We want our own heavy six-axis floor robot. The buyers are line builders who fit it into their handling cells for castings, car bodies and pallets, about 1,500 a year. It has to carry 360 kg, with the load's centre 300 mm ahead of the tool flange and 350 mm off its axis, and reach 2,826 mm to the wrist centre. It should turn through more than a full circle at the base, 210° or more at the elbow, 100° either way at the wrist bend, and 300° either way at the wrist roll and the flange. Under load I need 80°/s on the three big axes and 95°/s on the wrist, and it must return to a point within 0.2 mm.

The tool side is ISO 9409-1, 200 mm pitch circle, M12. Supply is 400 V from our cabinet, plugged in at the back of the base. What is fixed to the floor must stay inside 1.25 m square, plug sockets included. Keep the arm under 2,700 kg, and let a fork truck with 150 x 50 mm tines pick it up. It works indoors at 10 to 40 °C, with oil mist about. If the control fails at full speed and full load, the three big axes must still be stopped mechanically.

The arm without its cabinet may cost us €35,000 to make. We're a foundry and machine shop with a sheet metal corner. Our gear cutting does straight teeth only, with no lapping, and our ovens can't age cast alloys, so anything of that kind goes outside or gets designed round.

## Design

**What 360 kg asks of each axis**

The load's centre lies 590 mm ahead of the wrist centre (290 to the flange, plus 300) and 350 mm aside, so 686 mm away.

- A6: 360 × 9.81 × 0.35 = 1,240 N m.
- A4 and A5: 360 × 9.81 × 0.686 = 2,420 N m, plus the wrist's own weight.
- A3: the load hangs up to 1.71 m out, 6,050 N m. With the forearm and wrist I estimate 7,600.
- A2: the load is 3.0 m out, 10.6 kN m. With the arm's weight I estimate 20 kN m.
- A1 carries no weight, only inertia.

The reach divides into 500 mm from A1 to the shoulder, a 1,300 mm link arm, and a forearm of 1,025 mm with a 55 mm drop: 500 + 1,300 + 1,026 = 2,826 mm.

**Where the motors, the balance and the cables go**

| Choice | Taken | Rejected, and why |
|---|---|---|
| Elbow drive | motor at the elbow | Parallelogram rod from the shoulder: it reaches dead centre before 180°, and the brief asks for 210° |
| A5 and A6 motors | behind the elbow, driving through coaxial shafts | At the wrist: 32 kg moved 1.4 m forward adds about 440 N m to A3, which has 600 spare, and wires would have to pass a joint that turns 700° |
| Relief of A2 | gas and oil cylinder | None: 20 kN m against 9.6 continuous. Coil spring: 41 to 61 kN over 388 mm means 1.2 m of deflection, where the pivots come within 686 mm |
| Cables past A1 | loop rolling in a drum | Hollow axis: the motor stands there and drives the reducer directly |
| Forearm | aluminium | Iron: about 1.1 m² of 20 mm shell weighs 160 kg instead of 60, which adds 1.5 kN m to A2 at full reach and leaves it 1.1 instead of 2.6 to move with |

**Three motor sizes for six axes**

The price favours few variants. A1 and A3 share one motor (48 N m, 150 peak) and the wrist axes another (20, 50 peak). A2 has a third, 60 mm longer on the same flange as A1's (62, 150 peak). Its worst pose has the link arm near 15° forward of upright and the load stretched out behind it, where the cylinder pulls the wrong way: 7.6 − (20 − 7.6) × sin 15° + 42.3 kN × 119 mm = 9.4 kN m. That asks for 9,400 ÷ (201 × 0.8) = 58.5 N m at standstill; the 48 N m motor would hold only 7.7 kN m for long. A1 and A2 share a reducer size. All the reducers are bought cycloidal units whose main bearings carry the next link, which suits the repeatability target. At 80 % efficiency, capped by the reducers:

| Axis | Ratio | Held, N m | Continuous, N m | Peak, N m | Speed, °/s |
|---|---|---|---|---|---|
| A1 | 185 | – | 7,100 | 22,200 | 98 |
| A2 | 201 | 7,000 after balance at full reach, 9,400 at worst | 9,600 | 24,000 | 91 |
| A3 | 219 | 7,600 | 8,200 | 20,500 | 89 |
| A4 | 179 | 2,500 | 2,800 | 7,000 | 110 |
| A5 | 176 | 2,500 | 2,800 | 7,000 | 111 |
| A6 | 119 | 1,240 | 1,280 | 3,200 | 153 |

**Taking 13 kN m off the shoulder**

A 77 mm bore less a 41.3 mm rod leaves 3,319 mm². With the link arm level, the pull is about 55 kN at a lever of 237 mm: 13 kN m. Two diaphragm accumulators take the oil. The rod is drawn out as the arm leans forward, so it works in tension and can't buckle.

**Three drives through one wrist**

The A4 motor drives a belt, a long shaft and a 22:54 spur pair into a hollow reducer. Through its middle run the A5 tube and, inside that, the A6 shaft. Mitre gears turn both drives into belts in the fork's right cheek, and the A5 reducer sits in the left cheek.

Lapped spiral bevels would be quieter, but we can't make them and buying six per arm works against the price. I use straight 16-tooth mitres of module 4, milled, hardened and tumbled, with shims to set the mesh.

The A4 output is clamped by ten M12 screws at 68 mm radius. At 72 kN each and a friction of 0.2 they hold 9,800 N m against a 7,000 peak. This needs degreased faces: at 0.14 friction alone would fall just short, and the two dowels would have to help. A torque wrench can also leave as little as 45 kN, which holds 6,100, so the screws must be tightened by angle.

**More than a turn, and still a hard stop**

A fixed stop allows less than 360°. On A1 a dog under the column therefore tips a lever by 20° onto one of two stops, which gives ±185°.

At 98°/s and full stretch the load alone, 3.51 m from A1, carries ½ × 360 × 6.0² = 6.5 kJ. Rubber of a size that fits can't absorb that, so a 10 mm polyurethane pad takes slow hits and a mild steel tube behind it folds in a fast one. The A1 tube should fold at about 205 kN, and 50 mm of that takes 10.3 kJ. Tube and pad are then renewed.

**Cables in the foot**

Twelve cables and an earth wire make a 49 mm bundle. It rolls there in a loop, whose upper strand runs in a channel 84 mm wide between a turning guard and the lined drum. Above A1 it continues in conduit, through the link arm and over its head to the forearm. The wrist has no wires. Two sealed boxes at the rear carry the sockets.

**Making 1,500 a year**

| Pieces | Material | Process and what it asks |
|---|---|---|
| Base, column, link arm, fork, swing housing | ductile iron | cored sand casting; 2° draft, 3 mm stock on machined faces |
| Forearm | aluminium A356, T6 | cored sand casting, aged outside, then milled |
| Motor plate and slides, gear case, belt cover, boxes | aluminium A356 | gravity die casting; 2 mm stock, 3 on the belt cover's joint face |
| Drum, guard | steel DC01 | laser cut, rolled |
| Lids, brackets, keepers | S235 | laser cut |
| Gears, wrist shafts | 16MnCr5 | turned, hobbed or milled, case-hardened |
| Pulleys | C45 | turned, grooved with an end mill |
| Long shafts | S355 tube, 42CrMo4 sleeves | sawn; turned, broached, welded on |
| Crush tubes | S235 | turned |
| Cylinder | S355, 42CrMo4 | drawn tube, forgings, welded and honed |

A cored casting gives the link arm its cable way, horn and stop nose in one piece. A stop force of 205 kN at 296 mm puts some 30 MPa into its waist, so its 29 mm wall serves stiffness.

**Building and servicing it**

The arm goes together from the floor up: base and A1 reducer, column, link arm, forearm. The long shafts go in next, then the wrist, and their splines are guided home through a 100 mm hand hole. The two outer wrist motors sit on slotted slides, so their belts are tensioned while the middle is open; the middle motor closes it. The counterbalance, harness and drum come last. Each axis is zeroed with a probe on a gauge cartridge over a notch.

**Check against the brief**

The model doesn't yet have the changes that this table calls for before release: on A1 it still has the tube that folds at about 205 kN, with the dog, lever and lugs not yet strengthened, on A2 and A3 the weaker tubes, and in the cylinder a charge of 125 bar.

| Target | Verdict |
|---|---|
| 360 kg at the stated centre | Not shown on A2 and A3: their 2 % and 8 % to spare rest on estimated arm weights, to be weighed, and heating is to be tested. Gas charged at 20 °C pulls 7 % harder at 40 °C and adds 0.35 kN m to A2's 9.4, so the charge must come down by 7 %, which leaves 7.9 to hold at full reach. A6 has only 3 % to spare. A2 needs a larger reducer if the weighed arm asks for more than the present one's 9,600 N m |
| Reach 2,826 mm | Met |
| Base over a full turn; elbow 210°; wrist bend ±100°; roll and flange ±300° | Met: 370°, 244°, ±118°, ±350° |
| 80 and 95°/s | Geared for 89 and 110 at the slowest; not shown under load. With the held torques above, A2 and A3 at 80°/s ask up to 16 and 13 kW of their 10 and 8 kW motors, and A4 and A5 at 95°/s ask 5.2 kW of 3.5 kW ones, so the motors' short-time torque at up to 2,920 rpm has to be checked, then tested |
| 0.2 mm repeatability | To be tested |
| ISO 9409-1, 200 mm, M12 | Met; five extra holes |
| 400 V, plugs at the rear | Met: 400 V motors, fed through socket X30 on a rear box |
| 1.25 m square | Met: 1,054 mm wide, 1,129 deep over the socket |
| 2,700 kg | Met: 2,386 kg |
| Fork tines | Met: slots 180 × 58 mm; balance on the truck to be tested |
| 10 to 40 °C, oil mist | Boxes, shafts and rod are sealed; to be tested |
| Mechanical stopping | Missed on A1 at full stretch: the arm itself brings an estimated 5 kJ on top of the load's 6.5, and the tube takes 10.3. A motor still under power adds up to 22.2 kN m over the 12° or so that the column turns while the tube folds, 4.6 kJ. An arm that breaks through can hit someone, so before release the tube must be made to fold at no less than 16.1 kJ ÷ 50 mm = 322 kN, plus a reserve, and the dog, lever and lugs to bear that; a longer fold instead would tip the lever so far that the dog slips over it. Missed on A2 and A3 too with the motor under power: load and motor bring 4.1 + 2.8 kJ to A2 and 1.3 + 1.5 to A3, before the arm's own energy and gravity, while their tubes can fold 34 and 18 mm, about 7.0 and 1.7 kJ. Both need stronger tubes, and lugs to match. The folding forces are handbook sums and need a drop test |
| €35,000 | Not costed: quotes for the bought units and our shop times have to be added up before release. Shared motors and reducers, straight mitres and stock tube serve it |

Weak spots that stay open:

- The harness bends to an estimated 109 mm radius in the drum, where 7.5 cable diameters would be 139. It is also tighter than usual at A2 and A3, and all three loops need a flex test. Before that, the drum needs a wider loop or cables made for 109 mm.
- The A6 mitres run at about 10 m/s (64 mm at 3,035 rpm) and A5's at 8.7, fast for unlapped straight teeth. Either both axes are slowed (the brief's 95°/s makes 6.3 and 7.5 m/s) or the teeth are ground outside, and a run must prove it.
- The forearm depends on outside ageing and a hardness check of each batch.
- The A4 and A5 motor belts must stay at their set tension, or their overhung bearings wear out early.
- Some machined edges that run out into raw casting need brushing by hand.

design.py (build123d, millimetres) builds the pieces and their assembly, and ends with product, the parts list, where each made piece names the folder of its shop programs. Its other words: bodies: what moves as one, the first standing still; joins: how the copies of a body hold; joints: a tree, each at 0 in the pose drawn; stops: copies that meet at the end of a range; loops: pins that close a linkage; couples: gears, screws, belts and cables; followers: pushed along until they touch; order: each copy with the way it comes from, and how far; show: about six seconds of the product at work; stands: false if it is held, hung or bolted down; mounted: what a wall, door or bench holds; pushed: stays until it is moved on; slings: cloth or cord fast to two bodies; yearly: how many are made in a year; spec: the ratings, loads, sizes and flows of such a product; drives: what moves each axis; tools: tool points with their payload; harnesses: wires and cables with their ends, holds and runs, cut to length. Part 1 of 5:

FILE: design.py
"""Six-axis floor robot, 360 kg payload, 2,826 mm reach."""

import math
from bisect import bisect
from functools import cache
from itertools import accumulate
from typing import NamedTuple

from build123d import *


PX, NX, PY, NY, PZ, NZ = (1, 0, 0), (-1, 0, 0), (0, 1, 0), (0, -1, 0), (0, 0, 1), (0, 0, -1)
CENTRE = [(0, 0)]
PITCH = {3: 0.5, 4: 0.7, 5: 0.8, 6: 1, 8: 1.25, 10: 1.5, 12: 1.75, 16: 2, 20: 2.5, 24: 3}
CLEAR = {3: 3.4, 4: 4.5, 5: 5.5, 6: 6.6, 8: 9, 10: 11, 12: 13.5, 16: 17.5, 20: 22, 24: 25}
HEAD = {3: (5.5, 2.5), 4: (7, 3), 5: (8.5, 4), 6: (10, 5), 8: (13, 6), 10: (16, 8), 12: (18, 10), 16: (24, 14), 20: (30, 17)}  # ISO 4762: head, key
DRILL_POINT = 0.3  # length of a 118 degree point, in diameters


class Holes(NamedTuple):
    """Like holes in a face whose z points out of the metal."""
    face: Plane
    points: list
    d: float
    depth: float
    tapped: bool = False
    through: bool = False
    sink: tuple = None  # counterbore that ends on the face: diameter, length
    fine: float = 0  # the pitch of a fine thread
    reamed: bool = False

    def places(self, lift=0):
        return [self.face.location * Pos(x, y, lift) for x, y in self.points]

    def pitch(self):
        return self.fine or PITCH[self.d]

    def drill_d(self):
        return round(self.d - self.pitch() + 0.001, 1) if self.tapped else self.d - 0.5 if self.reamed else self.d

    def drill_depth(self):
        return self.depth + (0 if self.through else 3 * self.pitch() if self.tapped else 2 * self.reamed)


class Seat(NamedTuple):
    """A machined face, bore or pocket, from top down to floor along the z of its face."""
    name: str
    face: Plane
    d: float
    top: float
    floor: float
    cored: float = 0  # diameter that the blank leaves open
    fit: bool = False  # finished to size, with a lead-in chamfer
    span: tuple = (0, 0)  # straight sides of an oblong seat


class Round(NamedTuple):
    """A turned shape along z."""
    outside: list  # (diameter, z)
    inside: list = ()
    grooves: list = ()  # (diameter, from, to)
    splines: list = ()  # (size, from, to): involute, module 1
    holes: list = ()
    standard: bool = False  # its splines are to DIN 5480


class Reducer(NamedTuple):
    """A two-stage cycloidal unit: the case's flange stands on z = 0, the carrier's face is at height."""
    body: float
    flange: float
    flange_t: float
    pilot: float
    height: float
    carrier: float
    case_bolts: list
    case_m: int
    carrier_bolts: list
    carrier_m: int
    input_d: float
    through: bool = False
    dowels: list = ()


class Motor(NamedTuple):
    """A servo motor: the flange stands on z = 0, the shaft points to -z."""
    square: float
    length: float
    flange_t: float
    pilot: float
    bolts: list
    m: int
    spline: int
    shoulder: float
    shaft: float
    power_plug: float
    socket_back: float = 70  # from the rear end to the sockets


def face(origin, normal, x_dir=None):
    return Plane(origin, x_dir or (PY if abs(normal[0]) > 0.999 else PX), normal)


def polar(r, angle):
    return r * math.cos(math.radians(angle)), r * math.sin(math.radians(angle))


def ring(pcd, count, first=0):
    return [polar(pcd / 2, first + 360 * k / count) for k in range(count)]


def corners(x, y):
    return [(x, y), (-x, y), (-x, -y), (x, -y)]


def steps(z, *lengths):
    """Outline points of cylinders in a row from z on, each given as (diameter, end). A slight step is a lead-in taper."""
    starts = [z, *(end + LEAD_IN * (0 < abs(d - following) < 0.5) for (d, end), (following, _) in zip(lengths, lengths[1:]))]
    return [point for start, (d, end) in zip(starts, lengths) for point in ((d, start), (d, end))]


def dowel_holes(on, points):
    return Holes(on, points, DOWEL_D, DOWEL_L / 2 + 1, reamed=True)


def small_dowel_holes(on, points, spare=0):
    return Holes(on, points, SMALL_DOWEL_D, SMALL_DOWEL_L / 2 + spare, reamed=True)


def oil_port(on, wall):
    """For a collar plug M10x1, whose ring seals on a spot face."""
    return Holes(on, CENTRE, 10, wall, True, True, (20, STOCK + 2), fine=1)


def gauge_holes(name, on, wall):
    """The thread of a zeroing cartridge, and the way for its feeler through the wall."""
    if wall <= 20:
        return {name: Holes(on, CENTRE, 8, wall, True, True)}
    return {f"{name} feeler": Holes(on, CENTRE, 6, wall, through=True), name: Holes(on, CENTRE, 8, 12, True)}


def notch(on):
    """The conical notch that a cartridge's feeler drops into at the axis's zero."""
    return Holes(on, CENTRE, 5, 0.5)


SHOULDER_X, SHOULDER_Z, LINK_L, FOREARM_DROP, FOREARM_L, FLANGE_X = 500, 1045, 1300, 55, 1025, 290
POSE = dict(A1=-71, A2=-109, A3=97, A4=0, A5=0, A6=0)
RANGE = dict(A1=(-185, 185), A2=(-130, 20), A3=(-100, 144), A4=(-350, 350), A5=(-118, 118), A6=(-350, 350))
BASE = Rot(0, 0, 90 + POSE["A1"])
LINK = Pos(SHOULDER_X, 0, SHOULDER_Z) * Rot(0, POSE["A2"], 0) * Rot(90, 0, 0)  # x along it, y to its rear, z outward
ARM = Pos((LINK * Pos(LINK_L, 0, 0)).position) * Rot(0, POSE["A2"] + POSE["A3"], 0) * Pos(0, 0, -FOREARM_DROP)
WRIST = ARM * Pos(FOREARM_L, 0, 0)
STOCK, DIE_STOCK, LEAD_IN, EDGE = 3, 2, 1, 0.5  # machining stock in sand and in a die, chamfer of seats, of turned edges
PLAY, GRIP, TIGHT, SLIP = 0.04, 0.012, 0.012, 0.02  # play of a pilot; interference of an inner ring, and of an outer ring; play of a ring that slides
ALLOY_TIGHT = 0.03  # interference of an outer ring in aluminium, which lasts to 70 C at 52 mm
DRAFT = math.tan(math.radians(2))
DOWEL_D, DOWEL_L, SMALL_DOWEL_D, SMALL_DOWEL_L = 12, 24, 6, 18  # ISO 8734, in H7 holes
# A pilot or one round dowel centres each joint. Its other dowels only clock it: their free half is a diamond, which leaves 0.07 each way toward that centre
DIAMOND_LAND, DIAMOND_WAIST = {DOWEL_D: 2.5, SMALL_DOWEL_D: 1}, 0.75  # the lands' width, as in DIN 6321 form C; across the relief, in diameters

# ---- Zeroing: at these angles each axis's gauge cartridge stands over a notch in the next link
ZERO = dict(A1=0, A2=-90, A3=90, A4=0, A5=0, A6=0)
SHORT_REACH, LONG_REACH, FEELER_GAP = 20, 60, 1.5  # from a cartridge's seat to the notched face
GAUGE_ARM_L, GAUGE_ARM_T, GAUGE_ARM_BOLTS, GAUGE_ARM_DOWELS = 185, 9.53, [(0, -14), (0, 14)], [(0, -29), (0, 29)]
GAUGE_PAD, GAUGE_PAD_SEAT = (44, 82, 8), Seat("gauge pad", Plane.XY, 30, STOCK, 0, span=(24, 62))

BUFFER, WRIST_BUFFER, BUFFER_STUD = (50, 10, 10), (30, 15, 6), 10  # diameter, height, thread
CRUSH, CRUSH_BORE, CRUSH_FLOOR, CRUSH_CAP_T = dict(A1=(52, 78), A2=(52, 54), A3=(48, 38)), 42, 6, 6  # diameter, length
CRUSH_TUBES = {axis: Round(steps(0, (d, length)), steps(0, (CLEAR[10], CRUSH_FLOOR), (CRUSH_BORE, length))) for axis, (d, length) in CRUSH.items()}
CRUSH_CAP = Round(steps(CRUSH_CAP_T - BUFFER_STUD, (CRUSH_BORE + 0.06, 0), (BUFFER[0], CRUSH_CAP_T)), holes=[Holes(face((0, 0, CRUSH_CAP_T), PZ), CENTRE, BUFFER[2], BUFFER_STUD, True, True)])
STOP_L = {axis: length + CRUSH_CAP_T + BUFFER[1] for axis, (_, length) in CRUSH.items()}
STOP_LEAD, STOP_THREAD = 25, 22  # a pad of A2 or A3 stands so far ahead of the radius that its tube is square to; depth of the thread in a lug

# ---- Bought drives
MAIN = Reducer(440, 520, 35, 20, 145, 370, ring(480, 24, 7.5), 16, ring(316, 12, 15), 20, 56)
ELBOW = Reducer(364, 424, 28, 44, 95, 300, ring(394, 20, 9), 12, ring(220, 16, 11.25), 16, 36)
ROLL = Reducer(230, 284, 30, 33, 72, 170, ring(256, 16, 11.25), 10, [polar(68, a + b) for b in (0, 180) for a in range(50, 131, 20)], 12, 55, dowels=ring(136, 2))
BEND = Reducer(204, 246, 18, 22, 82, 170, ring(225, 16, 11.25), 8, [polar(63, a + b) for b in (60, 180, 300) for a in (-18, 0, 18)], 12, 30, True, ring(136, 3))
TWIST = Reducer(180, 224, 15, 50, 31, 150, ring(202, 12, 15), 8, ring(104, 16)[1:], 10, 34, dowels=ring(104, 1))
BEND_GRIP = 85  # of the screws through its carrier
ELBOW_SCREW_SEAT, SEALING_WASHER = -157, (8.2, 13.9, 1)  # the bore of A3's input gear is open to the oil, so its screw stands on a soft copper ring, DIN 7603
MAIN_MOTOR = Motor(192, 400, 18, 180, ring(215, 4, 45), 12, 40, 30, 80, 40)  # IEC 60072 flange FF215
SHOULDER_MOTOR = MAIN_MOTOR._replace(length=460, socket_back=130)  # A2's: longer, with the same flange, shaft and place of the sockets
WRIST_MOTOR = Motor(150, 215, 14, 130, ring(165, 4, 45), 10, 25, 20, 48.5, 23)  # IEC 60072 flange FF165
SOCKET_RISE, SOCKET_SIDE = 28, 28

# ---- Conduit holders
CONDUIT_D, HOLDER_D, HOLDER_H, HOLDER_W, HOLDER_FOOT = 55.4, 76, 42, 30, 10
HOLDER_BOLTS, INNER_HOLDER_BOLTS = [(0, -48), (0, 48)], [(0, -22), (0, 22)]
LOOP_D, LOOP_HOLDER_D, LOOP_HOLDER_H = 48.7, 72, 40  # the sleeved bundle in the drum
BASE_HOLDER_BOLTS, DISC_HOLDER_BOLTS = [(0, -54), (0, 54)], [(0, -28), (0, 28)]

# ---- Base frame and drum
FOOT_R, FOOT_LIFT, FOOT_H, PAD_H = 525, 12, 130, 38
DRUM_R, DRUM_T, DRUM_TOP, RIM_H = 435, 3.42, 570, 30
LINER_T, LINER_SPAN, LINER_ANGLE, LINER_PITCH = 4, (173, 526), 29.8, 60  # keeps the cable loop from chafing on the drum
LINER_TAPE_T = 1  # foam, on which the warm liner grows more than the drum
LINER_R = DRUM_R - LINER_TAPE_T - LINER_T
PEDESTAL_H = 430
FOOT_OUTLINE = [(0, FOOT_LIFT), (FOOT_R, FOOT_LIFT), (FOOT_R - 1, 30), (462, 118), (446, FOOT_H), (DRUM_R, FOOT_H), (DRUM_R - 0.6, FOOT_H + RIM_H), (428, FOOT_H + RIM_H),
                (384, FOOT_H), (326, FOOT_H), (292, FOOT_H + 18), (273, FOOT_H + 56), (266, PEDESTAL_H + STOCK), (217, PEDESTAL_H + STOCK), (215, 396), (0, 396)]
FOOT_ROOM = [(0, -30), (488, -30), (486, 22), (436, 94), (420, 102), (316, 102), (268, 128), (241, 180), (234, 350), (240, 366), (229, 376), (0, 376)]
BOLT_POCKET = [(-112, -400), (-158, -540), (158, -540), (112, -400)]
FORK_SLOT, FORK_SLOT_X, FORK_SLOT_Z = (180, 58), 278, 78
FLOOR_BOLTS = [polar(490, side + a) for side in (0, 90, 180, 270) for a in (-11, 11)]
PANEL_Y, PANEL_W, PANEL_TOP, BOX_X, BOX_Z, WINDOW_D = 438, 410, 426, 102, 255, 90
A1_CASE = face((0, 0, PEDESTAL_H), PZ)
BOX_FACES = [face((x, PANEL_Y, BOX_Z), PY) for x in (BOX_X, -BOX_X)]
LOOP_R, DISC_LOOP_R, BASE_HOLDER_ANGLE, DISC_HOLDER_ANGLE = 368, 386, 152, 215
BASE_HOLDER = face((*polar(LOOP_R, BASE_HOLDER_ANGLE), FOOT_H + 32), PZ, (*polar(1, BASE_HOLDER_ANGLE + 90), 0))
DRUM_SCREW_ANGLES, DRUM_SCREW_Z = (4, 22, 40, 58, 122, 140, 158, 176), FOOT_H + 16
DRUM_HOLES = [Holes(face((*polar(DRUM_R, a + b), DRUM_SCREW_Z), (*polar(1, a + b), 0), PZ), CENTRE, 6, 14, True) for b in (0, 180) for a in DRUM_SCREW_ANGLES]
# A1's trailing stop: the dog under the column tips a lever, which swings in a bush on a steel pivot, onto one of two stops.
LEVER_L, LEVER_SEAT, LEVER_W, LEVER_T, LEVER_SWING, LUG_T, LUG_R = 268, 215, 70, 38.1, 20, 80, 400
LEVER_ANGLE, LEVER_LIFT, LEVER_BUSH, LEVER_SOCKET = 130, 9, (40, 44, 30), (50, 6)  # the bush is ISO 3547; the pivot's collar sits in the socket
LEVER_FACE = face((*polar(268, LEVER_ANGLE), 228), (*polar(1, LEVER_ANGLE), 0), PZ)
LEVER_BORE = Seat("bush seat", face((0, 0, LEVER_T), PZ), LEVER_BUSH[1], 0, -LEVER_T - 0.5, fit=True)
STOP_PIVOT_L = 48
STOP_PIVOT = Round(steps(0, (LEVER_SOCKET[0] - 0.1, LEVER_LIFT - 0.5), (LEVER_BUSH[0] - 2 * PLAY, STOP_PIVOT_L)), steps(0, (CLEAR[16], STOP_PIVOT_L)))
A1_STOPS = [Plane(LEVER_FACE.location * Rot(0, 0, s * LEVER_SWING) * face((LEVER_SEAT, s * (LEVER_W / 2 + STOP_L["A1"]), LEVER_LIFT + LEVER_T / 2), (0, -s, 0), PZ).location) for s in (1, -1)]
TRAY_R, TRAY_ANGLES, TRAY_T = (345, 429.5), (60, 185), 10  # the cable loop's upper strand glides on it
TRAY_BOLTS = [polar(421, 66), *(polar(358, LEVER_ANGLE + a) for a in (-44, 44))]
A1_GAUGE = face((0, 460, 582), PY, PZ)
A1_GAUGE_PAD = Plane(A1_GAUGE.location * Pos(-GAUGE_ARM_L, 0, -GAUGE_ARM_T))
EARTH_BOLT = face((0, 490, PAD_H - 2), PZ)  # for the site's protective conductor
BASE_SEATS = [Seat("reducer face", A1_CASE, 540, STOCK, 0, 428), Seat("reducer pilot", A1_CASE, MAIN.body, 0, -22, 428, True),
              *(Seat("bolt face", face((*p, PAD_H), PZ), 46, 0, -2) for p in FLOOR_BOLTS), Seat("earth face", EARTH_BOLT, 36, 2, 0), GAUGE_PAD_SEAT._replace(face=A1_GAUGE_PAD),
              *(Seat("floor pad", face((*polar(466, a), 0), NZ, (*polar(1, a), 0)), 140, STOCK, 0, span=(0, 280)) for a in (0, 90, 180, 270))]
BASE_HOLES = dict(case=Holes(A1_CASE, MAIN.case_bolts, 16, 34, True),
                  floor=Holes(face((0, 0, PAD_H), PZ), FLOOR_BOLTS, CLEAR[24], PAD_H + STOCK, through=True),
                  drains=Holes(face((0, 0, FOOT_H), PZ), [polar(370, a) for a in (66, 73, 248, 260, 280, 292)], 8.5, 28, through=True),  # they also hold it for milling
                  pins=Holes(face((0, 0, PAD_H), PZ), ring(980, 2), 20, PAD_H + STOCK, through=True, reamed=True),  # locate it on the foundation
                  holder=Holes(BASE_HOLDER, BASE_HOLDER_BOLTS, 8, 18, True), lever=Holes(LEVER_FACE, CENTRE, 16, 31, True, True, LEVER_SOCKET),
                  tray=Holes(face((0, 0, PANEL_TOP), PZ), TRAY_BOLTS, 8, 16, True), gauge=Holes(A1_GAUGE_PAD, GAUGE_ARM_BOLTS, 8, 18, True), earth=Holes(EARTH_BOLT, CENTRE, 8, 18, True),
                  gauge_dowels=small_dowel_holes(A1_GAUGE_PAD, GAUGE_ARM_DOWELS), **{f"buffer {k}": Holes(f, CENTRE, 10, STOP_THREAD, True) for k, f in enumerate(A1_STOPS)},
                  oil=Holes(face((0, -283, 403), NY), CENTRE, 10, 70, True, True, fine=1))

# ---- Rotating column
DISC_R, DISC_Z, DISC_T, COLUMN_WALL, HUB_T, WELL_R = 440, 574, 22, 24, 38, 182
COLUMN_ROWS = [(-490, 770, 925, -50, 110, 3), (-440, 660, 940, -85, 135, 3.5), (-380, 520, 946, -120, 160, 4), (-290, 440, 962, -165, 188, 4.5), (-150, 410, 1020, -210, 216, 5),
               (-20, 410, 1085, -232, 222, 5), (90, 420, 1125, -245, 192, 5), (190, 450, 1160, -252, 112, 5), (300, 545, 1205, -256, 106, 5), (400, 625, 1235, -258, 106, 5),
               (500, 700, 1240, -258, 106, 5), (600, 775, 1215, -256, 104, 5), (690, 870, 1160, -240, 96, 5)]  # x, lowest, highest, left, right, fullness
BARREL_END, SKIRT_Y = 290, -125
LINK_FACE = 195  # both reducers meet the link arm this far from the middle plane
A2_CASE = face((SHOULDER_X, -LINK_FACE, SHOULDER_Z), PY)
CARRIER_FACES = [face((0, 0, PEDESTAL_H + MAIN.height), NZ), face((SHOULDER_X, MAIN.height - LINK_FACE, SHOULDER_Z), NY)]
MOTOR_FACES = [A1_CASE.offset(MAIN.height + HUB_T), A2_CASE.offset(MAIN.height + HUB_T)]
BARREL = [(0, SKIRT_Y), (256, SKIRT_Y), (263, SKIRT_Y + 8), (267, 0), (260, 215), (254, 250), (240, 274), (218, 286), (196, BARREL_END), (0, BARREL_END)]
BARREL_ROOM = [(0, -9), (184, -9), (200, -28), (228, -28), (242, -12), (238, 212), (228, 248), (206, 264), (WELL_R, 268), (WELL_R, 300), (0, 300)]
COLUMN_RIBS = [(715, -20, 400, 385), (855, 0, 420, 315)]  # height, middle, half length, reach
PIVOT_X, PIVOT_Z, BALANCE_Y, PIVOT_BOSS_Y = -420, 858, -320, -255
PIVOT_FACE = face((PIVOT_X, PIVOT_BOSS_Y, PIVOT_Z), NY)
A2_STOP_R, A2_STOP_Y, NOSE_ANGLE, NOSE_LEAD = 296, -160, 210, 12.5
FRONT_LUG, REAR_LUG, A2_LUG_Y, A2_LUG_T = [(680, 1235), (716, 1252), (815, 1060), (740, 1068)], [(180, 1112), (262, 1108), (330, 1230), (292, 1232), (184, 1150)], -150, 75
A2_STOP_ANGLES = [(NOSE_ANGLE - RANGE["A2"][0] + NOSE_LEAD, -1), (NOSE_ANGLE - RANGE["A2"][1] - NOSE_LEAD, 1)]
RISER_HOLE, SIDE_HOLE = (-342, 10), (-365, 745)  # the harness's way through the disc and the right wall
DISC_HOLDER = face((*polar(DISC_LOOP_R, DISC_HOLDER_ANGLE), DISC_Z - 20), NZ, (*polar(1, DISC_HOLDER_ANGLE - 92), 0))
DOG_ANGLE, DOG_Z, DOG_RIB_Z, DOG_R, DOG_W, TOOLING_Z = LEVER_ANGLE - 90, 460, 550, (272, 334), (30, 92), 490  # its width at tip and root
TOOLING_FEET = [face((*polar(252, DOG_ANGLE + a), TOOLING_Z), NZ) for a in (-120, 120)]
GUARD_R, GUARD_T, GUARD_SPAN, GUARD_ANGLES = 343, 2.66, (444, DISC_Z - 2), (222, 488)  # turns with the cable loop's upper strand, and keeps it off the stop
GUARD_SCREWS = [(angle, DISC_Z - 13) for angle in range(230, 481, 50)]
GUARD_HOLES = [Holes(face((*polar(GUARD_R, angle), z), (*polar(1, angle), 0), PZ), CENTRE, 6, 10, True) for angle, z in GUARD_SCREWS]
RAIL_Z, RAIL_T, RAIL_Y, RAIL_X = DISC_Z + DISC_T, 7.94, -425, (-280, -30)
RAIL_BOLTS = [(-250, -320), (-140, -335), (-30, -335)]
RAIL_OUTLINE = [(-305, -490), (-255, -490), (-225, -385), (-85, -385), (-55, -490), (-5, -490), (-5, -312), (-270, -295), (-305, -350)]
RAIL_HOLDERS = [face((x, RAIL_Y, RAIL_Z + RAIL_T), PZ) for x in RAIL_X]


def stop_face(x, y, z, r, angle, way):
    """The face of a buffer's lug, r from an axis along y."""
    (dx, dz), (tx, tz) = polar(r, angle), polar(way, angle + 90)
    return face((x + dx, y, z + dz), (tx, 0, tz), PY)


A2_STOPS = [stop_face(SHOULDER_X, A2_STOP_Y, SHOULDER_Z, A2_STOP_R, *a).offset(STOP_LEAD - STOP_L["A2"]) for a in A2_STOP_ANGLES]
FILLER_R = 114  # the oil fillers of A1 and A2, beside their motors
A2_GAUGE_R, A2_GAUGE_ANGLE = 284, 42
A2_GAUGE = Plane(A2_CASE.location * Pos(*polar(A2_GAUGE_R, -A2_GAUGE_ANGLE), LONG_REACH))
INPUT_SEAL_AT = -20  # under the motor faces of A1 and A2
COLUMN_SEATS = [Seat("A1 hub face", CARRIER_FACES[0], 448, 8 + STOCK, 8, 356), Seat("A2 hub face", CARRIER_FACES[1], 448, 8 + STOCK, 8, 356),
                *(Seat("carrier pilot", f, MAIN.carrier, 8, 0, 170, True) for f in CARRIER_FACES),
                *(Seat("motor face", f, 356, STOCK, 0, 170) for f in MOTOR_FACES),
                *(Seat("motor pilot", f, MAIN_MOTOR.pilot, 0, -8, 170, True) for f in MOTOR_FACES),
                *(Seat("seal bore", f, 72, -11, INPUT_SEAL_AT, 60, True) for f in MOTOR_FACES),
                Seat("pivot face", PIVOT_FACE, 140, STOCK, 0, 42), Seat("pivot bore", PIVOT_FACE, 64, 0, -85, 42, True)]
COLUMN_HOLES = dict(**{f"A{k + 1} carrier": Holes(f, MAIN.carrier_bolts, CLEAR[20], HUB_T, through=True) for k, f in enumerate(MOTOR_FACES)},
                    **{f"A{k + 1} motor": Holes(f, MAIN_MOTOR.bolts, 12, 22, True) for k, f in enumerate(MOTOR_FACES)},
                    **{f"A{k + 1} oil": Holes(f, [(FILLER_R, 0)], 10, HUB_T - 10, True, True, fine=1) for k, f in enumerate(MOTOR_FACES)},
                    **{f"buffer {k}": Holes(f, CENTRE, 10, STOP_THREAD, True) for k, f in enumerate(A2_STOPS)},
                    **{f"guard {k}": holes for k, holes in enumerate(GUARD_HOLES)},
                    **gauge_holes("gauge", A2_GAUGE, LONG_REACH - 6), notch=notch(face((-DISC_R, 0, A1_GAUGE.origin.Z), NX)),
                    holder=Holes(face((*polar(DISC_LOOP_R, DISC_HOLDER_ANGLE), RAIL_Z), PZ, DISC_HOLDER.x_dir), DISC_HOLDER_BOLTS, CLEAR[8], RAIL_Z - DISC_HOLDER.origin.Z, through=True),
                    rail=Holes(face((0, 0, RAIL_Z), PZ), RAIL_BOLTS, 8, DISC_T, True, True),
                    drains=Holes(face((0, 0, RAIL_Z), PZ), [polar(416, a) for a in (55, 90, 125)], 8.5, DISC_T, through=True))  # they also hold it for milling

# ---- Link arm
LINK_MID, LINK_WALL = 255, 29
LINK_ROWS = [(-280, -272, 318, 198, 440, (0.86, 0.5)), (60, -256, 306, 198, 455, (0.84, 0.45)), (170, -216, 268, 198, 468, (0.76, 0.42)), (290, -184, 232, 200, 474, (0.66, 0.32)),
             (440, -162, 203, 202, 474, (0.58, 0.18)), (620, -150, 183, 203, 468, (0.55, 0.14)), (820, -148, 177, 203, 456, (0.58, 0.14)), (1000, -158, 178, 202, 442, (0.68, 0.2)),
             (1150, -180, 186, 200, 428, (0.76, 0.35)), (1270, -193, 193, 198, 418, (0.74, 0.45)), (1494, -194, 194, 198, 415, (0.7, 0.5))]  # x, front, rear, inner, outer, (shoulder, ridge)
MOUTH_AT, MOUTH = (-190, -40), [(0, 262), (190, 262), (222, 280), (240, 320), (248, 400), (252, 500), (0, 500)]
HEAD_MOUTH_R, HEAD_PLATE, HUB_PLATE = 152, 228, 250
HORN_AT, HORN_R, HORN_FACE, ROD_SLOT_W, PIN_D = (-25, 252), 74, 425, 58, 50
CHEEK_GAP, CHEEK_PAD_D, CHEEK_FACE_D = 51.5, 64, 70  # two pads in the rod's slot are faced through the pin's bore
NOSE_ROWS = [(135, 272, 30, 320, 35), (200, 270, 31, 322, 37)]  # z, then radius and half width inside and outside: it covers A2's buffers
EAR_ROWS = [(197, 250, 66, 323, 39), (LINK_MID, 258, 68, 325, 41), (LINK_MID + 4, 258, 67, 323, 39)]
LINK_PAD = (222, 45, 64, 150, 480)  # x, y, length, width, face
LINK_RIB_Y, LINK_RIB = 62, [(280, 464), (340, 476), (600, 459), (820, 446), (920, 428)]  # a low rib along the link's face: x, crest
LINK_HUB, LINK_HEAD = face((0, 0, LINK_FACE), NZ), face((LINK_L, 0, LINK_FACE), NZ)
HEAD_INSIDE, HORN = face((LINK_L, 0, HEAD_PLATE), PZ), face((*HORN_AT, HORN_FACE), PZ)
LINK_HOLDERS = [face((140, 10, 420), NZ), face((1075, 0, 392), NZ)]
HOLDER_GRIP, KEEPER_TAB = 25, polar(56, 200)
A3_STOP_R, A3_STOP_Y, A3_GAUGE_R, BLOCK_D, BLOCK_ANGLES, STOP_TIP = 250, -167, 266, 60, (168, 192), 158
A2_NOTCH = face((*polar(A2_GAUGE_R, A2_GAUGE_ANGLE + ZERO["A2"]), LINK_FACE), NZ)
A3_NOTCH = face(Vector(LINK_L, 0, STOP_TIP) + Vector(polar(A3_GAUGE_R, BLOCK_ANGLES[1])), NZ)
LINK_EARTH = Plane(HEAD_INSIDE.location * Pos(20, 62))
LINK_BOSS, RIM_BOSS = face((1008, 96, 426), PZ), face((*polar(259, 220), 268), PZ)  # fixing points for tool lines
LINK_SEATS = [Seat("A2 face", LINK_HUB, 528, STOCK, 0, 428), Seat("A2 pilot", LINK_HUB, MAIN.body, 0, -22, 428, True),
              Seat("A3 face", LINK_HEAD, 340, 6 + STOCK, 6, 288), Seat("A3 pilot", LINK_HEAD, ELBOW.carrier, 6, 0, 150, True),
              Seat("A3 bolt face", HEAD_INSIDE, 260, STOCK, 0, 96),
              Seat("horn face", HORN, 156, 20, 0, 44), Seat("pin bore's mouth", HORN, 72, 0, -28, 44), Seat("pin bore", HORN, PIN_D + PLAY, -28, -172, 44, True)]
LINK_HOLES = dict(case=Holes(LINK_HUB, MAIN.case_bolts, 16, 34, True),
                  carrier=Holes(HEAD_INSIDE, ELBOW.carrier_bolts, CLEAR[16], HEAD_PLATE - LINK_FACE, through=True),
                  keeper=Holes(HORN, [KEEPER_TAB], 8, 18, True), fixing=Holes(LINK_BOSS, CENTRE, 8, 18, True), rim=Holes(RIM_BOSS, CENTRE, 8, 18, True),
                  earth=Holes(LINK_EARTH, CENTRE, 8, 16, True), shoulder_notch=notch(A2_NOTCH), elbow_notch=notch(A3_NOTCH),
                  **{f"holder {k}": Holes(face(f.origin + Vector(0, 0, HOLDER_GRIP), PZ), INNER_HOLDER_BOLTS, CLEAR[8], HOLDER_GRIP, through=True, sink=(15, 26)) for k, f in enumerate(LINK_HOLDERS)},
                  **{"A2 oil": Holes(face((0, 0, HUB_PLATE), PZ), [(0, 0), (-196, 0)], 10, 24, True, True, fine=1), "A3 oil": Holes(HEAD_INSIDE, [(0, 0), (-62, 0)], 10, 30, True, True, fine=1)})

# ---- Forearm: x along A4, the elbow axis FOREARM_DROP above the origin
ARM_REAR, ARM_FRONT, ARM_WALL, PLATE_T, MOTOR_PITCH, ROLL_SHAFT_DROP = -270, 630, 20, 20, 160, 76
ARM_ROWS = [(ARM_REAR - STOCK, -250, 250, -115, 115, 9), (-200, -246, 254, -122, 115, 7), (-80, -222, 262, -136, 114, 5), (40, -192, 258, -146, 118, 4), (170, -166, 222, -152, 134, 3),
            (300, -152, 180, -151, 141, 2.3), (440, -144, 156, -146, 141, 2), (560, -141, 143, -141, 141, 2), (ARM_FRONT + STOCK, -141, 141, -141, 141, 2)]
BULKHEAD_X, BULKHEAD_T = -224, 30
A3_CASE, A3_MOTOR = face((0, ELBOW.height - LINK_FACE, FOREARM_DROP), NY), face((0, 152, FOREARM_DROP), PY, PZ)
A3_ROOM_R = 217  # round the reducer's flange
A3_NECK_R, A3_NECK_FLARE = A3_ROOM_R + ARM_WALL + STOCK, 24  # a full wall joins the reducer's seat to the arm, and flares into its side
ARM_BACK, ARM_NOSE = face((ARM_REAR, 0, 0), NX), face((ARM_FRONT, 0, 0), PX)
BULKHEAD, BULKHEAD_LOW = face((BULKHEAD_X, 0, 0), NX), face((BULKHEAD_X, 0, -ROLL_SHAFT_DROP), NX)
BELT_ROOM = (160, 440, 40)
PLATE_SIZE, PLATE_HALF, PLATE_SEAM, PLATE_BOLTS = (226, 494, 40), 81, 4, corners(94, 55)  # the middle motor's plate lies between two slides
PLATE_DOWELS = ring(194, 2)  # centre the middle motor on its coupling's bearing
SLIDE_BOLTS, SLIDE_TRAVEL = corners(94, 50), (-6, 2)  # an outer motor slides inward to take its belt, and outward to tension it to 450 N a strand
KEEPER_BOLTS, KEEPER_T = [(49, -12), (49, ROLL_SHAFT_DROP)], 2.66
A3_STOP_ANGLES = [(RANGE["A3"][1] - 180 + 26, -1), (RANGE["A3"][0] + 180 - 26, 1)]
A3_STOPS = [stop_face(0, A3_STOP_Y, FOREARM_DROP, A3_STOP_R, *a).offset(STOP_LEAD - STOP_L["A3"]) for a in A3_STOP_ANGLES]
ARM_HOLDERS = [face((300, 0, 200), PZ, PY), face((-165, 142, 165), PY, NX)]
A4_PLUG_ANGLES, A4_PLUG_Z = (30, -75), 24  # the A4 gear case's inlet and outlet are reached through the forearm's wall
ARM_ACCESS = [face((ARM_FRONT - ROLL.pilot - A4_PLUG_Z, *polar(141, a)), (0, *polar(1, a))) for a in A4_PLUG_ANGLES]
A3_OIL_R, A3_OIL_Z, A3_PORT_AT = 174, -48.5, [(230, 108), (256, 288)]  # filler and drain, into the rim of the A3 reducer's oil room: radius, angle
A3_PORTS = [Plane(A3_CASE.location * face((*polar(r, a), A3_OIL_Z), (*polar(1, a), 0), PZ).location) for r, a in A3_PORT_AT]
ARM_BOSS = face((228, -172, FOREARM_DROP + 92), NY)  # fixing point for tool lines
A3_GAUGE = Plane(face((0, LONG_REACH - STOP_TIP, FOREARM_DROP), PY).location * Pos(*polar(A3_GAUGE_R, -BLOCK_ANGLES[1] - ZERO["A3"])))
A4_GAUGE = face((ARM_FRONT + 53, 156, 0), PY)
A4_GAUGE_PAD = Plane(A4_GAUGE.location * Pos(-GAUGE_ARM_L, 0, -GAUGE_ARM_T))
HAND_HOLE, HAND_HOLE_D = face((360, A3_MOTOR.origin.Y, 0), PY), 100  # the long shafts are guided through it onto the wrist's splines
HAND_COVER_D, HAND_COVER_T, HAND_COVER_BOLTS = 136, 3.42, ring(120, 4, 45)
ARM_SEATS = [Seat("A3 face", A3_CASE, ELBOW.flange + 8, STOCK, 0, 354), Seat("A3 pilot", A3_CASE, ELBOW.body, 0, -46, 354, True), Seat("seal bore", A3_CASE, 52, -49, -58, 40, True),
             Seat("hand hole's face", HAND_HOLE, HAND_COVER_D + 10, STOCK, 0, HAND_HOLE_D), GAUGE_PAD_SEAT._replace(face=A4_GAUGE_PAD),
             Seat("motor face", A3_MOTOR, 290, STOCK, 0, 170), Seat("motor pilot", A3_MOTOR, MAIN_MOTOR.pilot, 0, -8, 170, True),
             Seat("wrist face", ARM_NOSE, 290, STOCK, 0, 222), Seat("wrist pilot", ARM_NOSE, ROLL.body, 0, -46, 222, True),
             Seat("rear face", ARM_BACK, 250, STOCK, 0, 130, span=(0, 350)), Seat("bulkhead face", BULKHEAD, 80, STOCK, 0, span=(78, 2 * ROLL_SHAFT_DROP + 30)),
             Seat("hub bearing", BULKHEAD, 75 - ALLOY_TIGHT, 0, -23, 64, True), Seat("stub bearing", BULKHEAD_LOW, 62 - ALLOY_TIGHT, 0, -25.4, 52, True)]
ARM_HOLES = dict(case=Holes(A3_CASE, ELBOW.case_bolts, 12, 30, True), motor=Holes(A3_MOTOR, MAIN_MOTOR.bolts, 12, 25, True),
                 wrist=Holes(ARM_NOSE, ROLL.case_bolts, 10, 28, True), plate=Holes(ARM_BACK, [*PLATE_BOLTS, *((x, y + s * MOTOR_PITCH) for s in (1, -1) for x, y in SLIDE_BOLTS)], 10, 25, True),
                 keepers=Holes(BULKHEAD, [(s * x, y) for s in (1, -1) for x, y in KEEPER_BOLTS], 6, 16, True),
                 **{f"buffer {k}": Holes(f, CENTRE, 10, STOP_THREAD, True) for k, f in enumerate(A3_STOPS)},
                 **{f"holder {k}": Holes(f, HOLDER_BOLTS, 8, 18, True) for k, f in enumerate(ARM_HOLDERS)},
                 **gauge_holes("gauge", A3_GAUGE, LONG_REACH - 6), gauge_arm=Holes(A4_GAUGE_PAD, GAUGE_ARM_BOLTS, 8, 28, True, True), cover=Holes(HAND_HOLE, HAND_COVER_BOLTS, 6, 14, True),
                 gauge_dowels=small_dowel_holes(A4_GAUGE_PAD, GAUGE_ARM_DOWELS), plate_dowels=small_dowel_holes(ARM_BACK, PLATE_DOWELS),
                 **{f"oil way {k}": Holes(f, CENTRE, 9, r - A3_OIL_R + 4, through=True) for k, (f, (r, _)) in enumerate(zip(A3_PORTS, A3_PORT_AT))},
                 **{f"oil {k}": Holes(f.offset(4), CENTRE, 10, 16, True, True, fine=1) for k, f in enumerate(A3_PORTS)},
                 fixing=Holes(ARM_BOSS, CENTRE, 8, 18, True), **{f"access {k}": Holes(f, CENTRE, 16, 30, through=True) for k, f in enumerate(ARM_ACCESS)})

# ---- Wrist: the origin is the wrist centre
SEAM_X = ARM_FRONT - FOREARM_L
ROOT_X = SEAM_X + ROLL.height
FORK_REAR, FORK_GAP, NOSE_X, CHEEK_Y, POCKET_Y, RING_R = ROOT_X - 7, 71, -126, 125, 96, 125
CROSS_X = (-263, -183)  # the mitre pairs of A5 and A6
# Toothed rollers on eccentric hubs run inside belts 784-8M (A5) and 624-8M (A6), and take up 1.2 mm of length either way
ROLLER_AT, ROLLER_LEAN, ROLLER_W, ROLLER_HUB_L, ROLLER_THROW, ROLLER_POST_L = [(-85, -25.4), (-104, 23.7)], (-20, 20), 32, 18, 6, (48, 8)
ROLLER_BOLTS = [(x - polar(ROLLER_THROW, a)[0], y - polar(ROLLER_THROW, a)[1]) for (x, y), a in zip(ROLLER_AT, ROLLER_LEAN)]
FORK_ROWS = [(FORK_REAR - STOCK, -108, 108, -108, 108, 2), (-305, -117, 122, -120, 120, 2.3), (-255, -120, 138, -129, 129, 2.7), (-190, -120, 138, -119, 119, 3.4),
             (-120, -120, 122, -104, 104, 4.5), (-40, -120, 118, -100, 100, 5), (99, -120, 116, -99, 99, 5)]
LEFT_CHEEK_ROWS = [(-295, 20, 92, -72, 72, 3), (-245, 15, 119, -110, 110, 4.5), (-180, 10, 126, -122, 122, 7), (-30, 10, 126, -121, 121, 8)]
CHEEK_BEVEL = [(0, 60), (68, 88), (113, 126), (135, 126)]  # clears the swing housing at the ends of A5
NOSE_Z, CROTCH_ANGLE, A5_STOP_AT = 30, 42, 92
crotch = lambda s, side: (NOSE_X - polar(s, CROTCH_ANGLE)[0], side * (NOSE_Z + polar(s, CROTCH_ANGLE)[1]))
CROTCH = [crotch(0, -1), crotch(0, 1), crotch(170, 1), (-250, 200), (200, 200), (200, -200), (-250, -200), crotch(170, -1)]
A5_STOPS = [face((crotch(A5_STOP_AT, side)[0], 0, crotch(A5_STOP_AT, side)[1]), (polar(1, CROTCH_ANGLE)[1], 0, polar(side, CROTCH_ANGLE)[0]), PY) for side in (1, -1)]
COVER_X, COVER_SPAN, COVER_R, COVER_RIM = -119, (274, 32), 72, 15
COVER_FACE = face((COVER_X, -CHEEK_Y, 0), NY)
COVER_ROWS = [(-STOCK, 418, 176, 72), (14, 415, 173, 71), (38, 410, 166, 68), (58, 403, 152, 63), (73, 390, 120, 50), (80, 366, 76, 34)]  # height, length, width, corner
COVER_ROOM = [(-STOCK, 388, 146, 57), (48, 384, 142, 56), (58, 381, 132, 53), (67, 373, 110, 45), (73, 358, 74, 31)]
COVER_BOLTS, COVER_GRIP = [*((x, y) for x in (-135, -45, 45, 135) for y in (-80.5, 80.5)), (-201.5, 0), (201.5, 0)], 18
COVER_DOWELS, COVER_BOSSES = [(-90, 80.5), (90, -80.5)], [face((x - COVER_X, 0, 56), NZ) for x in (CROSS_X[0], 0)]  # the cover carries a bearing outside each A5 pulley
CARTRIDGE_D, CARTRIDGE_BOLTS = 72, corners(16, 43)
FORK_BACK, FORK_NOSE, FORK_RING, FORK_BEARING = face((ROOT_X, 0, 0), NX), face((NOSE_X, 0, 0), PX), face((0, CHEEK_Y, 0), PY), face((0, -POCKET_Y, 0), NY)
CARTRIDGE_FACES = [*(face((x, -POCKET_Y, 0), NY) for x in CROSS_X), face((POCKET_Y, 0, 0), PX)]
A4_NOTCH, A5_GAUGE = face(A4_GAUGE.origin - Vector(FOREARM_L, SHORT_REACH, 0), PY), face((138, 105, 0), PY)
FORK_OIL = [oil_port(face((-225, 140, 0), PY), 26), oil_port(face((-262, 10, -127), NZ), 20)]  # inlet and outlet
FORK_SEATS = [Seat("rear face", FORK_BACK, 230, 7 + STOCK, 7, 72), Seat("carrier pilot", FORK_BACK, ROLL.carrier, 7, 0, 72, True), Seat("tube bearing", FORK_BACK, 80 + SLIP, 0, -18, 72, True),
              Seat("cover face", COVER_FACE, 2 * COVER_R + 12, STOCK, 0, 100, span=COVER_SPAN),
              Seat("belt pocket", COVER_FACE, 2 * (COVER_R - COVER_RIM) - 2, POCKET_Y - CHEEK_Y + STOCK, POCKET_Y - CHEEK_Y, span=COVER_SPAN),
              *(Seat("cartridge bore", f, CARTRIDGE_D, 0, -75, 62, True) for f in CARTRIDGE_FACES[:2]),
              Seat("swing bearing", FORK_BEARING, 140 + SLIP, 0, -21, 126, True),  # it floats: the reducer locates A5
              Seat("A5 face", FORK_RING, 260, STOCK, 0, 196), Seat("A5 pilot", FORK_RING, BEND.body, 0, FORK_GAP - CHEEK_Y - 1, 196, True),
              Seat("nose bearing", FORK_NOSE, 37 - TIGHT, 0, -15, 28, True)]
FORK_HOLES = dict(carrier=Holes(face((ROOT_X + 80, 0, 0), PX), ROLL.carrier_bolts, CLEAR[12], 80, through=True, sink=(20, 115)),
                  case=Holes(FORK_RING, BEND.case_bolts, 8, 20, True), cover=Holes(COVER_FACE, COVER_BOLTS, 6, 14, True), cover_dowels=small_dowel_holes(COVER_FACE, COVER_DOWELS),
                  **{f"cartridge {k}": Holes(f, CARTRIDGE_BOLTS, 6, 14, True) for k, f in enumerate(CARTRIDGE_FACES[:2])},
                  **{f"buffer {k}": Holes(f, CENTRE, 6, 10.5, True) for k, f in enumerate(A5_STOPS)}, **{f"oil {k}": port for k, port in enumerate(FORK_OIL)},
                  rollers=Holes(FORK_BEARING, ROLLER_BOLTS, 10, 17, True), dowels=dowel_holes(FORK_BACK, ROLL.dowels),
                  **gauge_holes("gauge", A5_GAUGE, SHORT_REACH - 5), notch=notch(A4_NOTCH))
SWING_HALF, SWING_R, SWING_FRONT = 68, 98, FLANGE_X - 62
SWING_ROWS = [(0, -62, 62, -92, 92, 4), (70, -64, 64, -93, 93, 3.6), (125, -67, 67, -97, 97, 3), (158, -86, 86, -106, 106, 2.3), (185, -111, 111, -113, 113, 2), (SWING_FRONT + STOCK, -114, 114, -114, 114, 2)]
SWING_ROOM = [(0, -40), (32, -40), (32, POCKET_Y + STOCK), (57, POCKET_Y + STOCK), (57, 135), (84, 174), (86, 300), (0, 300)]
A6_CASE, SWING_LEFT, SWING_RIGHT = face((SWING_FRONT, 0, 0), PX), face((0, SWING_HALF, 0), PY), face((0, -SWING_HALF, 0), NY)
TRUNNION_BOLTS = ring(84, 8, 22.5)
A5_NOTCH, A6_GAUGE = A5_GAUGE.offset(-SHORT_REACH), face((SWING_FRONT - 20, 119, 0), NX)
TWIST_OIL = [oil_port(face((160, -52 * s, 100 * s), (0, 0, s)), 60) for s in (1, -1)]  # inlet and outlet of the A6 reducer's room
MITRE_OIL = [oil_port(face((0, 5, (SWING_R - STOCK) * s), (0, 0, s)), 42) for s in (1, -1)]  # and of the mitre pair's
SWING_SEATS = [Seat("A6 face", A6_CASE, 240, STOCK, 0, 166), Seat("A6 pilot", A6_CASE, TWIST.body, 0, -52, 166, True),
               Seat("cartridge face", CARTRIDGE_FACES[2], 112, STOCK, 0, 62), Seat("cartridge bore", CARTRIDGE_FACES[2], CARTRIDGE_D, 0, -75, 62, True),
               Seat("left face", SWING_LEFT, 206, STOCK, 0, 62), Seat("carrier pilot", SWING_LEFT, BEND.carrier, 0, -7, 62, True),
               Seat("right face", SWING_RIGHT, 206, STOCK, 0, 62), Seat("trunnion bore", SWING_RIGHT, CARTRIDGE_D, 0, -47, 62, True)]
SWING_HOLES = dict(case=Holes(A6_CASE, TWIST.case_bolts, 8, 18, True), carrier=Holes(SWING_LEFT.offset(-7), BEND.carrier_bolts, 12, 28.5, True),
                   trunnion=Holes(SWING_RIGHT, TRUNNION_BOLTS, 6, 14, True), cartridge=Holes(CARTRIDGE_FACES[2], CARTRIDGE_BOLTS, 6, 14, True),
                   dowels=dowel_holes(SWING_LEFT.offset(-7), BEND.dowels), **gauge_holes("gauge", A6_GAUGE, 20), notch=notch(A5_NOTCH), **{f"oil {k}": port for k, port in enumerate(TWIST_OIL + MITRE_OIL)})

# ---- Wrist drive
# The mitres' face is 14 wide, three tenths of the cone distance: 620 MPa of contact stress at A5's rated torque, 980 at its peak.
MITRE_MODULE, MITRE_TEETH, MITRE_TOE, MITRE_BACK, MOUNTING = 4, 16, 22, 37, 41
MITRE_R = MITRE_MODULE * MITRE_TEETH / 2
MITRE_TIP = (MITRE_R + MITRE_MODULE * math.sqrt(0.5), MITRE_R - MITRE_MODULE * math.sqrt(0.5))
MITRE_HEAD = [(2 * MITRE_TIP[0] * MITRE_TOE / MITRE_TIP[1], MITRE_TOE), (2 * MITRE_TIP[0], MITRE_TIP[1]), (2 * (2 * MITRE_R - MITRE_BACK), MITRE_BACK)]
SPUR_MODULE, PINION_TEETH, WHEEL_TEETH, BACKLASH, SPLINE_PLAY = 2, 22, 54, 0.08, 0.03  # the last two come off each tooth
SHIM_T = 0.5  # under each mitre shaft's head, chosen to set the mesh
# Splines on catalogue shafts are DIN 5480, 30 degrees. Those that the maker hobs, and their sockets, have 25 degrees
SPLINE_ANGLE, DIN_5480_TEETH = 25, {25: 24, 40: 38, 55: 54}
# Pull at rated and peak torque: 610 and 1,520 N in belt 784, 650 and 1,640 N in belts 360 and 536, all 30 wide; 330 and 830 N in belt 624, 20 wide.
BELT_PITCH, BELT_T, BELT_W = 8, 2.6, {360: 30, 536: 30, 624: 20, 784: 30}  # HTD 8M; width by length
SMALL_PULLEY, LARGE_PULLEY, CHEEK_PULLEY = 24, 30, 32
SMALL_D, LARGE_D, CHEEK_D = (round(n * BELT_PITCH / math.pi - 1.37, 2) for n in (SMALL_PULLEY, LARGE_PULLEY, CHEEK_PULLEY))
GROOVES = [(2.68, 0.62, 11.3, 0.87), (2.63, 0.98, 7, 1.02)]  # ISO 13050 H8M, to 27 teeth and above: root radius, depth of its centre, flank angle, tip radius
CARTRIDGE_END, PULLEY_L, PULLEY_RIM, CHEEK_FLANGE_D, SPACER_L, WASHER_T = 104, 29, 39, 86, 33, 4
WIDE_TEETH_AT, NARROW_TEETH_AT = (7, PULLEY_RIM), (7, PULLEY_L)
TUBE_BEARING_AT, NOSE_BEARING_AT, CENTRE_GEAR_END, PIVOT_CLIP_AT, PIVOT_GEAR_END = MOUNTING + 1, -51, 98, 128, 133

MITRE_SHAFT = Round(MITRE_HEAD + steps(MITRE_BACK, (32, MOUNTING - SHIM_T), (25 + GRIP, 103.5), (20, 114.5), (24.6, 165.5)), splines=[(25, 114.5, 165.5)], holes=[Holes(face((0, 0, 165.5), PZ), CENTRE, 8, 20, True)])
TUBE_GEAR = Round(MITRE_HEAD + steps(MITRE_BACK, (50, TUBE_BEARING_AT), (40 + GRIP, 65), (39.6, 198), (40 - SLIP, 224), (35, 235), (39.6, 269)) + [(34, 274)],
                  steps(MITRE_TOE, (26, MITRE_TOE + 17.5), (25, 252), (26, 274)), [(37.5, 60, 61.85)], [(40, 235, 274)])
CENTRE_GEAR = Round(MITRE_HEAD + steps(MITRE_BACK, (34, CENTRE_GEAR_END)), steps(MITRE_TOE, (21, CENTRE_GEAR_END)))  # its thrust goes by a circlip into its shaft, and on to the ball bearing in the fork's nose
CENTRE_SHAFT = Round(steps(-54.5, (20 + GRIP, NOSE_BEARING_AT + 9), (25, 15), (28, MITRE_TOE), (20, 33), (24.6, CENTRE_GEAR_END - 2), (20, 124), (19.6, 329), (20, 360), (15, 371), (19.6, 411)) + [(12, 418)],
                     grooves=[(19, NOSE_BEARING_AT - 1.3, NOSE_BEARING_AT), (19, CENTRE_GEAR_END + 2, CENTRE_GEAR_END + 3.3)], splines=[(25, 33, CENTRE_GEAR_END - 2), (20, 371, 418)])
PIVOT_GEAR = Round(MITRE_HEAD + steps(MITRE_BACK, (46, MOUNTING), (40 + GRIP, 103.5), (35, 114.5), (39.6, PIVOT_GEAR_END)), steps(MITRE_TOE, (25, PIVOT_GEAR_END - 5), (26, PIVOT_GEAR_END)),
                   [(37.5, PIVOT_CLIP_AT, PIVOT_CLIP_AT + 1.85)], [(40, 114.5, PIVOT_GEAR_END)])
BEND_SHAFT = Round(steps(-100, (19.6, -62), (15, -51), (20, PIVOT_GEAR_END + 1), (31, CARTRIDGE_END + SPACER_L), (19.5, 148), (24.6, 165.5)), splines=[(20, -100, -62), (25, 148, 165.5)],
                   holes=[*MITRE_SHAFT.holes, Holes(face((0, 0, -100), NZ), CENTRE, 6, 16, True)])
CARTRIDGE = Round(steps(44, (CARTRIDGE_D - PLAY, POCKET_Y), (106, CARTRIDGE_END)), steps(44, (52 + SLIP, 56), (46, 88.95), (52 + SLIP, CARTRIDGE_END)),
                  holes=[Holes(face((0, 0, CARTRIDGE_END), PZ), CARTRIDGE_BOLTS, CLEAR[6], CARTRIDGE_END - POCKET_Y, through=True)])
CARTRIDGE_FLATS = 76
TRUNNION = Round(steps(44, (CARTRIDGE_D - PLAY, SWING_HALF), (100 + GRIP, POCKET_Y), (108, CARTRIDGE_END)), steps(44, (62 + SLIP, 53), (56, 88.95), (68 + SLIP, CARTRIDGE_END)),
                 holes=[Holes(face((0, 0, 97), PZ), TRUNNION_BOLTS, CLEAR[6], 97 - SWING_HALF, through=True, sink=(11, 7.5))])
PULLEY = Round(steps(0, (32, 4), (66, 7), (SMALL_D, PULLEY_RIM)), steps(0, (21, PULLEY_L), (34, PULLEY_RIM)))
MOTOR_PULLEY = PULLEY._replace(inside=steps(0, (WRIST_MOTOR.spline - 2, PULLEY_L), (34, PULLEY_RIM)))
A5_PULLEY = Round(steps(0, (32, 4), (CHEEK_FLANGE_D, 7), (CHEEK_D, PULLEY_RIM)), steps(0, (21, PULLEY_L), (40, PULLEY_RIM)))
A6_PULLEY = Round(steps(0, (32, 7), (CHEEK_D, PULLEY_L), (CHEEK_FLANGE_D, PULLEY_L + 3)), steps(0, (21, PULLEY_L), (34, PULLEY_L + 3)))
PIVOT_PULLEY = Round(steps(0, (46, 4), (CHEEK_FLANGE_D, 7), (CHEEK_D, PULLEY_L)), steps(0, (36, PIVOT_CLIP_AT - CARTRIDGE_END), (60, PULLEY_L)))
# It sits in an A5 pulley's recess, is its second flange, and runs in the cover's 6304. With belts tensioned for the peaks, that lasts 24,000 h at half speed, and the pivot gear's 6008 32,000 h.
JOURNAL_AT, JOURNAL_GRIP = 15, 21
PULLEY_JOURNAL = Round(steps(0, (40 - SLIP, 10.2), (CHEEK_FLANGE_D, 13), (28, JOURNAL_AT), (20 + GRIP, 30)), steps(0, (CLEAR[8], JOURNAL_GRIP), (13.5, 30)))
ROLLER_POSTS = [Round(steps(0, (18, length)), steps(0, (10.5, length))) for length in ROLLER_POST_L]
HUB_PULLEY = Round(steps(-PULLEY_RIM, (LARGE_D, -7), (81, -4), (54, 0), (45 + GRIP, 29), (35, 42), (39.6, 74)), steps(-PULLEY_RIM, (37.4, 5), (37 - GRIP, 15), (25, 74)), [(42.5, 23, 24.85)], [(40, 42, 74)])
HUB_TEETH_AT = (-PULLEY_RIM, -7)
SPACER = Round(steps(0, (31, SPACER_L)), steps(0, (25.2, SPACER_L)))
END_WASHER = Round(steps(0, (31, WASHER_T)), steps(0, (CLEAR[8], WASHER_T)))
PULLEY_SHAFT = Round(steps(-28.5, (24.6, -10.5), (20, 0.5), (25 + GRIP, 25.4), (31, 30), (20, 45), (24.6, 74)), splines=[(25, -28.5, -10.5), (25, 45, 74)], holes=[Holes(face((0, 0, -28.5), NZ), CENTRE, 8, 20, True)])
COUPLING_SOCKET, COUPLING_RELIEF = (-44.5, -17), (WRIST_MOTOR.spline + 1, -17, -11)  # ends 1.5 short of the motor's shoulder; room for the broach's chips
MOTOR_COUPLING = Round(steps(COUPLING_SOCKET[0], (33, 4), (24, 6), (20 + GRIP, 18), (19.6, 86), (15, 97), (19.6, 134)), steps(COUPLING_SOCKET[0], (WRIST_MOTOR.spline - 2, -9)), splines=[(20, 97, 134)])
PINION, PINION_TEETH_AT = Round(steps(5, (SPUR_MODULE * (PINION_TEETH + 2), 27), (32, 36), (25 + GRIP, 60), (20, 71), (24.6, 103)) + [(15, 110)], grooves=[(23.9, 56.6, 57.9)], splines=[(25, 71, 110)]), (5, 27)
SPUR_WHEEL = Round(steps(0, (SPUR_MODULE * (WHEEL_TEETH + 2), 20)), steps(0, (ROLL.input_d - 2, 20)))
LONG_SHAFTS = dict(A4=((25.4, 3), -193.5, 730), A5=((41.275, 3), -194.5, 732), A6=((20.637, 3), -138.5, 621))  # tube; rear end and length over both sleeves
SLEEVE_SIZES = dict(A4=(31, 25), A5=(47, 40), A6=(25, 20))  # outside, spline: broached right through, then welded onto the tube
SOCKET_L, SLEEVE_L, SOCKET_MOUTH = 58, 72, 2.2  # the chamfer catches a shaft's pointed end
SLEEVES = {axis: Round(steps(0, (d, SLEEVE_L)), [(spline - 3.5 + 2 * SOCKET_MOUTH, 0), *steps(SOCKET_MOUTH, (spline - 3.5, SOCKET_L), (round(LONG_SHAFTS[axis][0][0] + 0.1, 1), SLEEVE_L))])
           for axis, (d, spline) in SLEEVE_SIZES.items()}
GEAR_CASE_D, GEAR_CASE_T, GEAR_ROOM, GEAR_CASE_BOLTS = 227, 60, (202, 36), ring(215, 6)
GEAR_CASE_FRONT, GEAR_CASE_BACK = face((0, 0, 0), NZ), face((0, 0, GEAR_CASE_T), PZ)
GEAR_CASE_BEARINGS = [face((0, y, GEAR_ROOM[1]), NZ) for y in (0, -ROLL_SHAFT_DROP)]
GEAR_CASE_SEATS = [Seat("back", GEAR_CASE_BACK, 240, STOCK, 0, 58), Seat("joint face", GEAR_CASE_FRONT, 240, STOCK, 0, 190), Seat("gear room", GEAR_CASE_FRONT, GEAR_ROOM[0], 0, -GEAR_ROOM[1], 58, True),
                   Seat("pinion way", GEAR_CASE_BEARINGS[1], 56, GEAR_ROOM[1], 0, 42), Seat("tube bearing", GEAR_CASE_BEARINGS[0], 68 - ALLOY_TIGHT, 0, -15, 58, True), Seat("pinion bearing", GEAR_CASE_BEARINGS[1], 52 - ALLOY_TIGHT, 0, -20.6, 42, True)]
PINION_KEEPER, PINION_KEEPER_BOLTS = [(-48, 18), (-48, -80), (-36, -91), (36, -91), (48, -80), (48, 18)], [(x, y) for x in (-38, 38) for y in (-28, -64)]  # holds both outer rings on their shoulders
GEAR_CASE_OIL = [Holes(face((*polar(GEAR_CASE_D / 2, 180 - a), A4_PLUG_Z), (*polar(1, 180 - a), 0), PZ), CENTRE, 10, 14, True, True, fine=1) for a in A4_PLUG_ANGLES]
GEAR_CASE_HOLES = dict(bolts=Holes(GEAR_CASE_BACK, GEAR_CASE_BOLTS, CLEAR[6], GEAR_CASE_T, through=True), keeper=Holes(GEAR_CASE_BEARINGS[0], [(x, -y) for x, y in PINION_KEEPER_BOLTS], 6, 15, True),
                       **{f"oil {k}": port for k, port in enumerate(GEAR_CASE_OIL)})
PLATE_BACK, PLATE_FRONT = face((0, 0, PLATE_T), PZ), face((0, 0, 0), NZ)
PLATE_SPAN, SLIDE_SPAN = (-PLATE_HALF, PLATE_HALF, 3), (PLATE_HALF + PLATE_SEAM - MOTOR_PITCH, PLATE_SIZE[1] / 2 - MOTOR_PITCH, PLATE_SIZE[2])  # from, to, far corners
PLATE_SEATS = [*(Seat("face", f, 320, STOCK, 0) for f in (PLATE_FRONT, PLATE_BACK)), Seat("motor pilot", PLATE_BACK, WRIST_MOTOR.pilot, 0, -PLATE_T - 0.5, 122, True)]
SLIDE_SLOTS = [Seat("slot", face((x, y - sum(SLIDE_TRAVEL) / 2, PLATE_T), PZ), CLEAR[10], 0, -PLATE_T - 0.5, span=(0, SLIDE_TRAVEL[1] - SLIDE_TRAVEL[0])) for x, y in SLIDE_BOLTS]
PLATE_HOLES = dict(bolts=Holes(PLATE_BACK, PLATE_BOLTS, CLEAR[10], PLATE_T, through=True), motor=Holes(PLATE_BACK, WRIST_MOTOR.bolts, 10, PLATE_T, True, True),
                   dowels=Holes(PLATE_BACK, PLATE_DOWELS, SMALL_DOWEL_D, PLATE_T, through=True, reamed=True))
CAP_T, CAP_BOLTS = 10, ring(194, 8, 22.5)
REDUCER_CAP = Round(steps(-1.5, (183.5, 0), (202, 6), (176, CAP_T)),
                    holes=[Holes(face((0, 0, 6), PZ), CAP_BOLTS, CLEAR[4], 6, through=True), Holes(face((0, 0, CAP_T), PZ), ring(152, 2, 90), 10, CAP_T + 1.5, True, True, fine=1)])
FLANGE_T = FLANGE_X - SWING_FRONT - TWIST.height
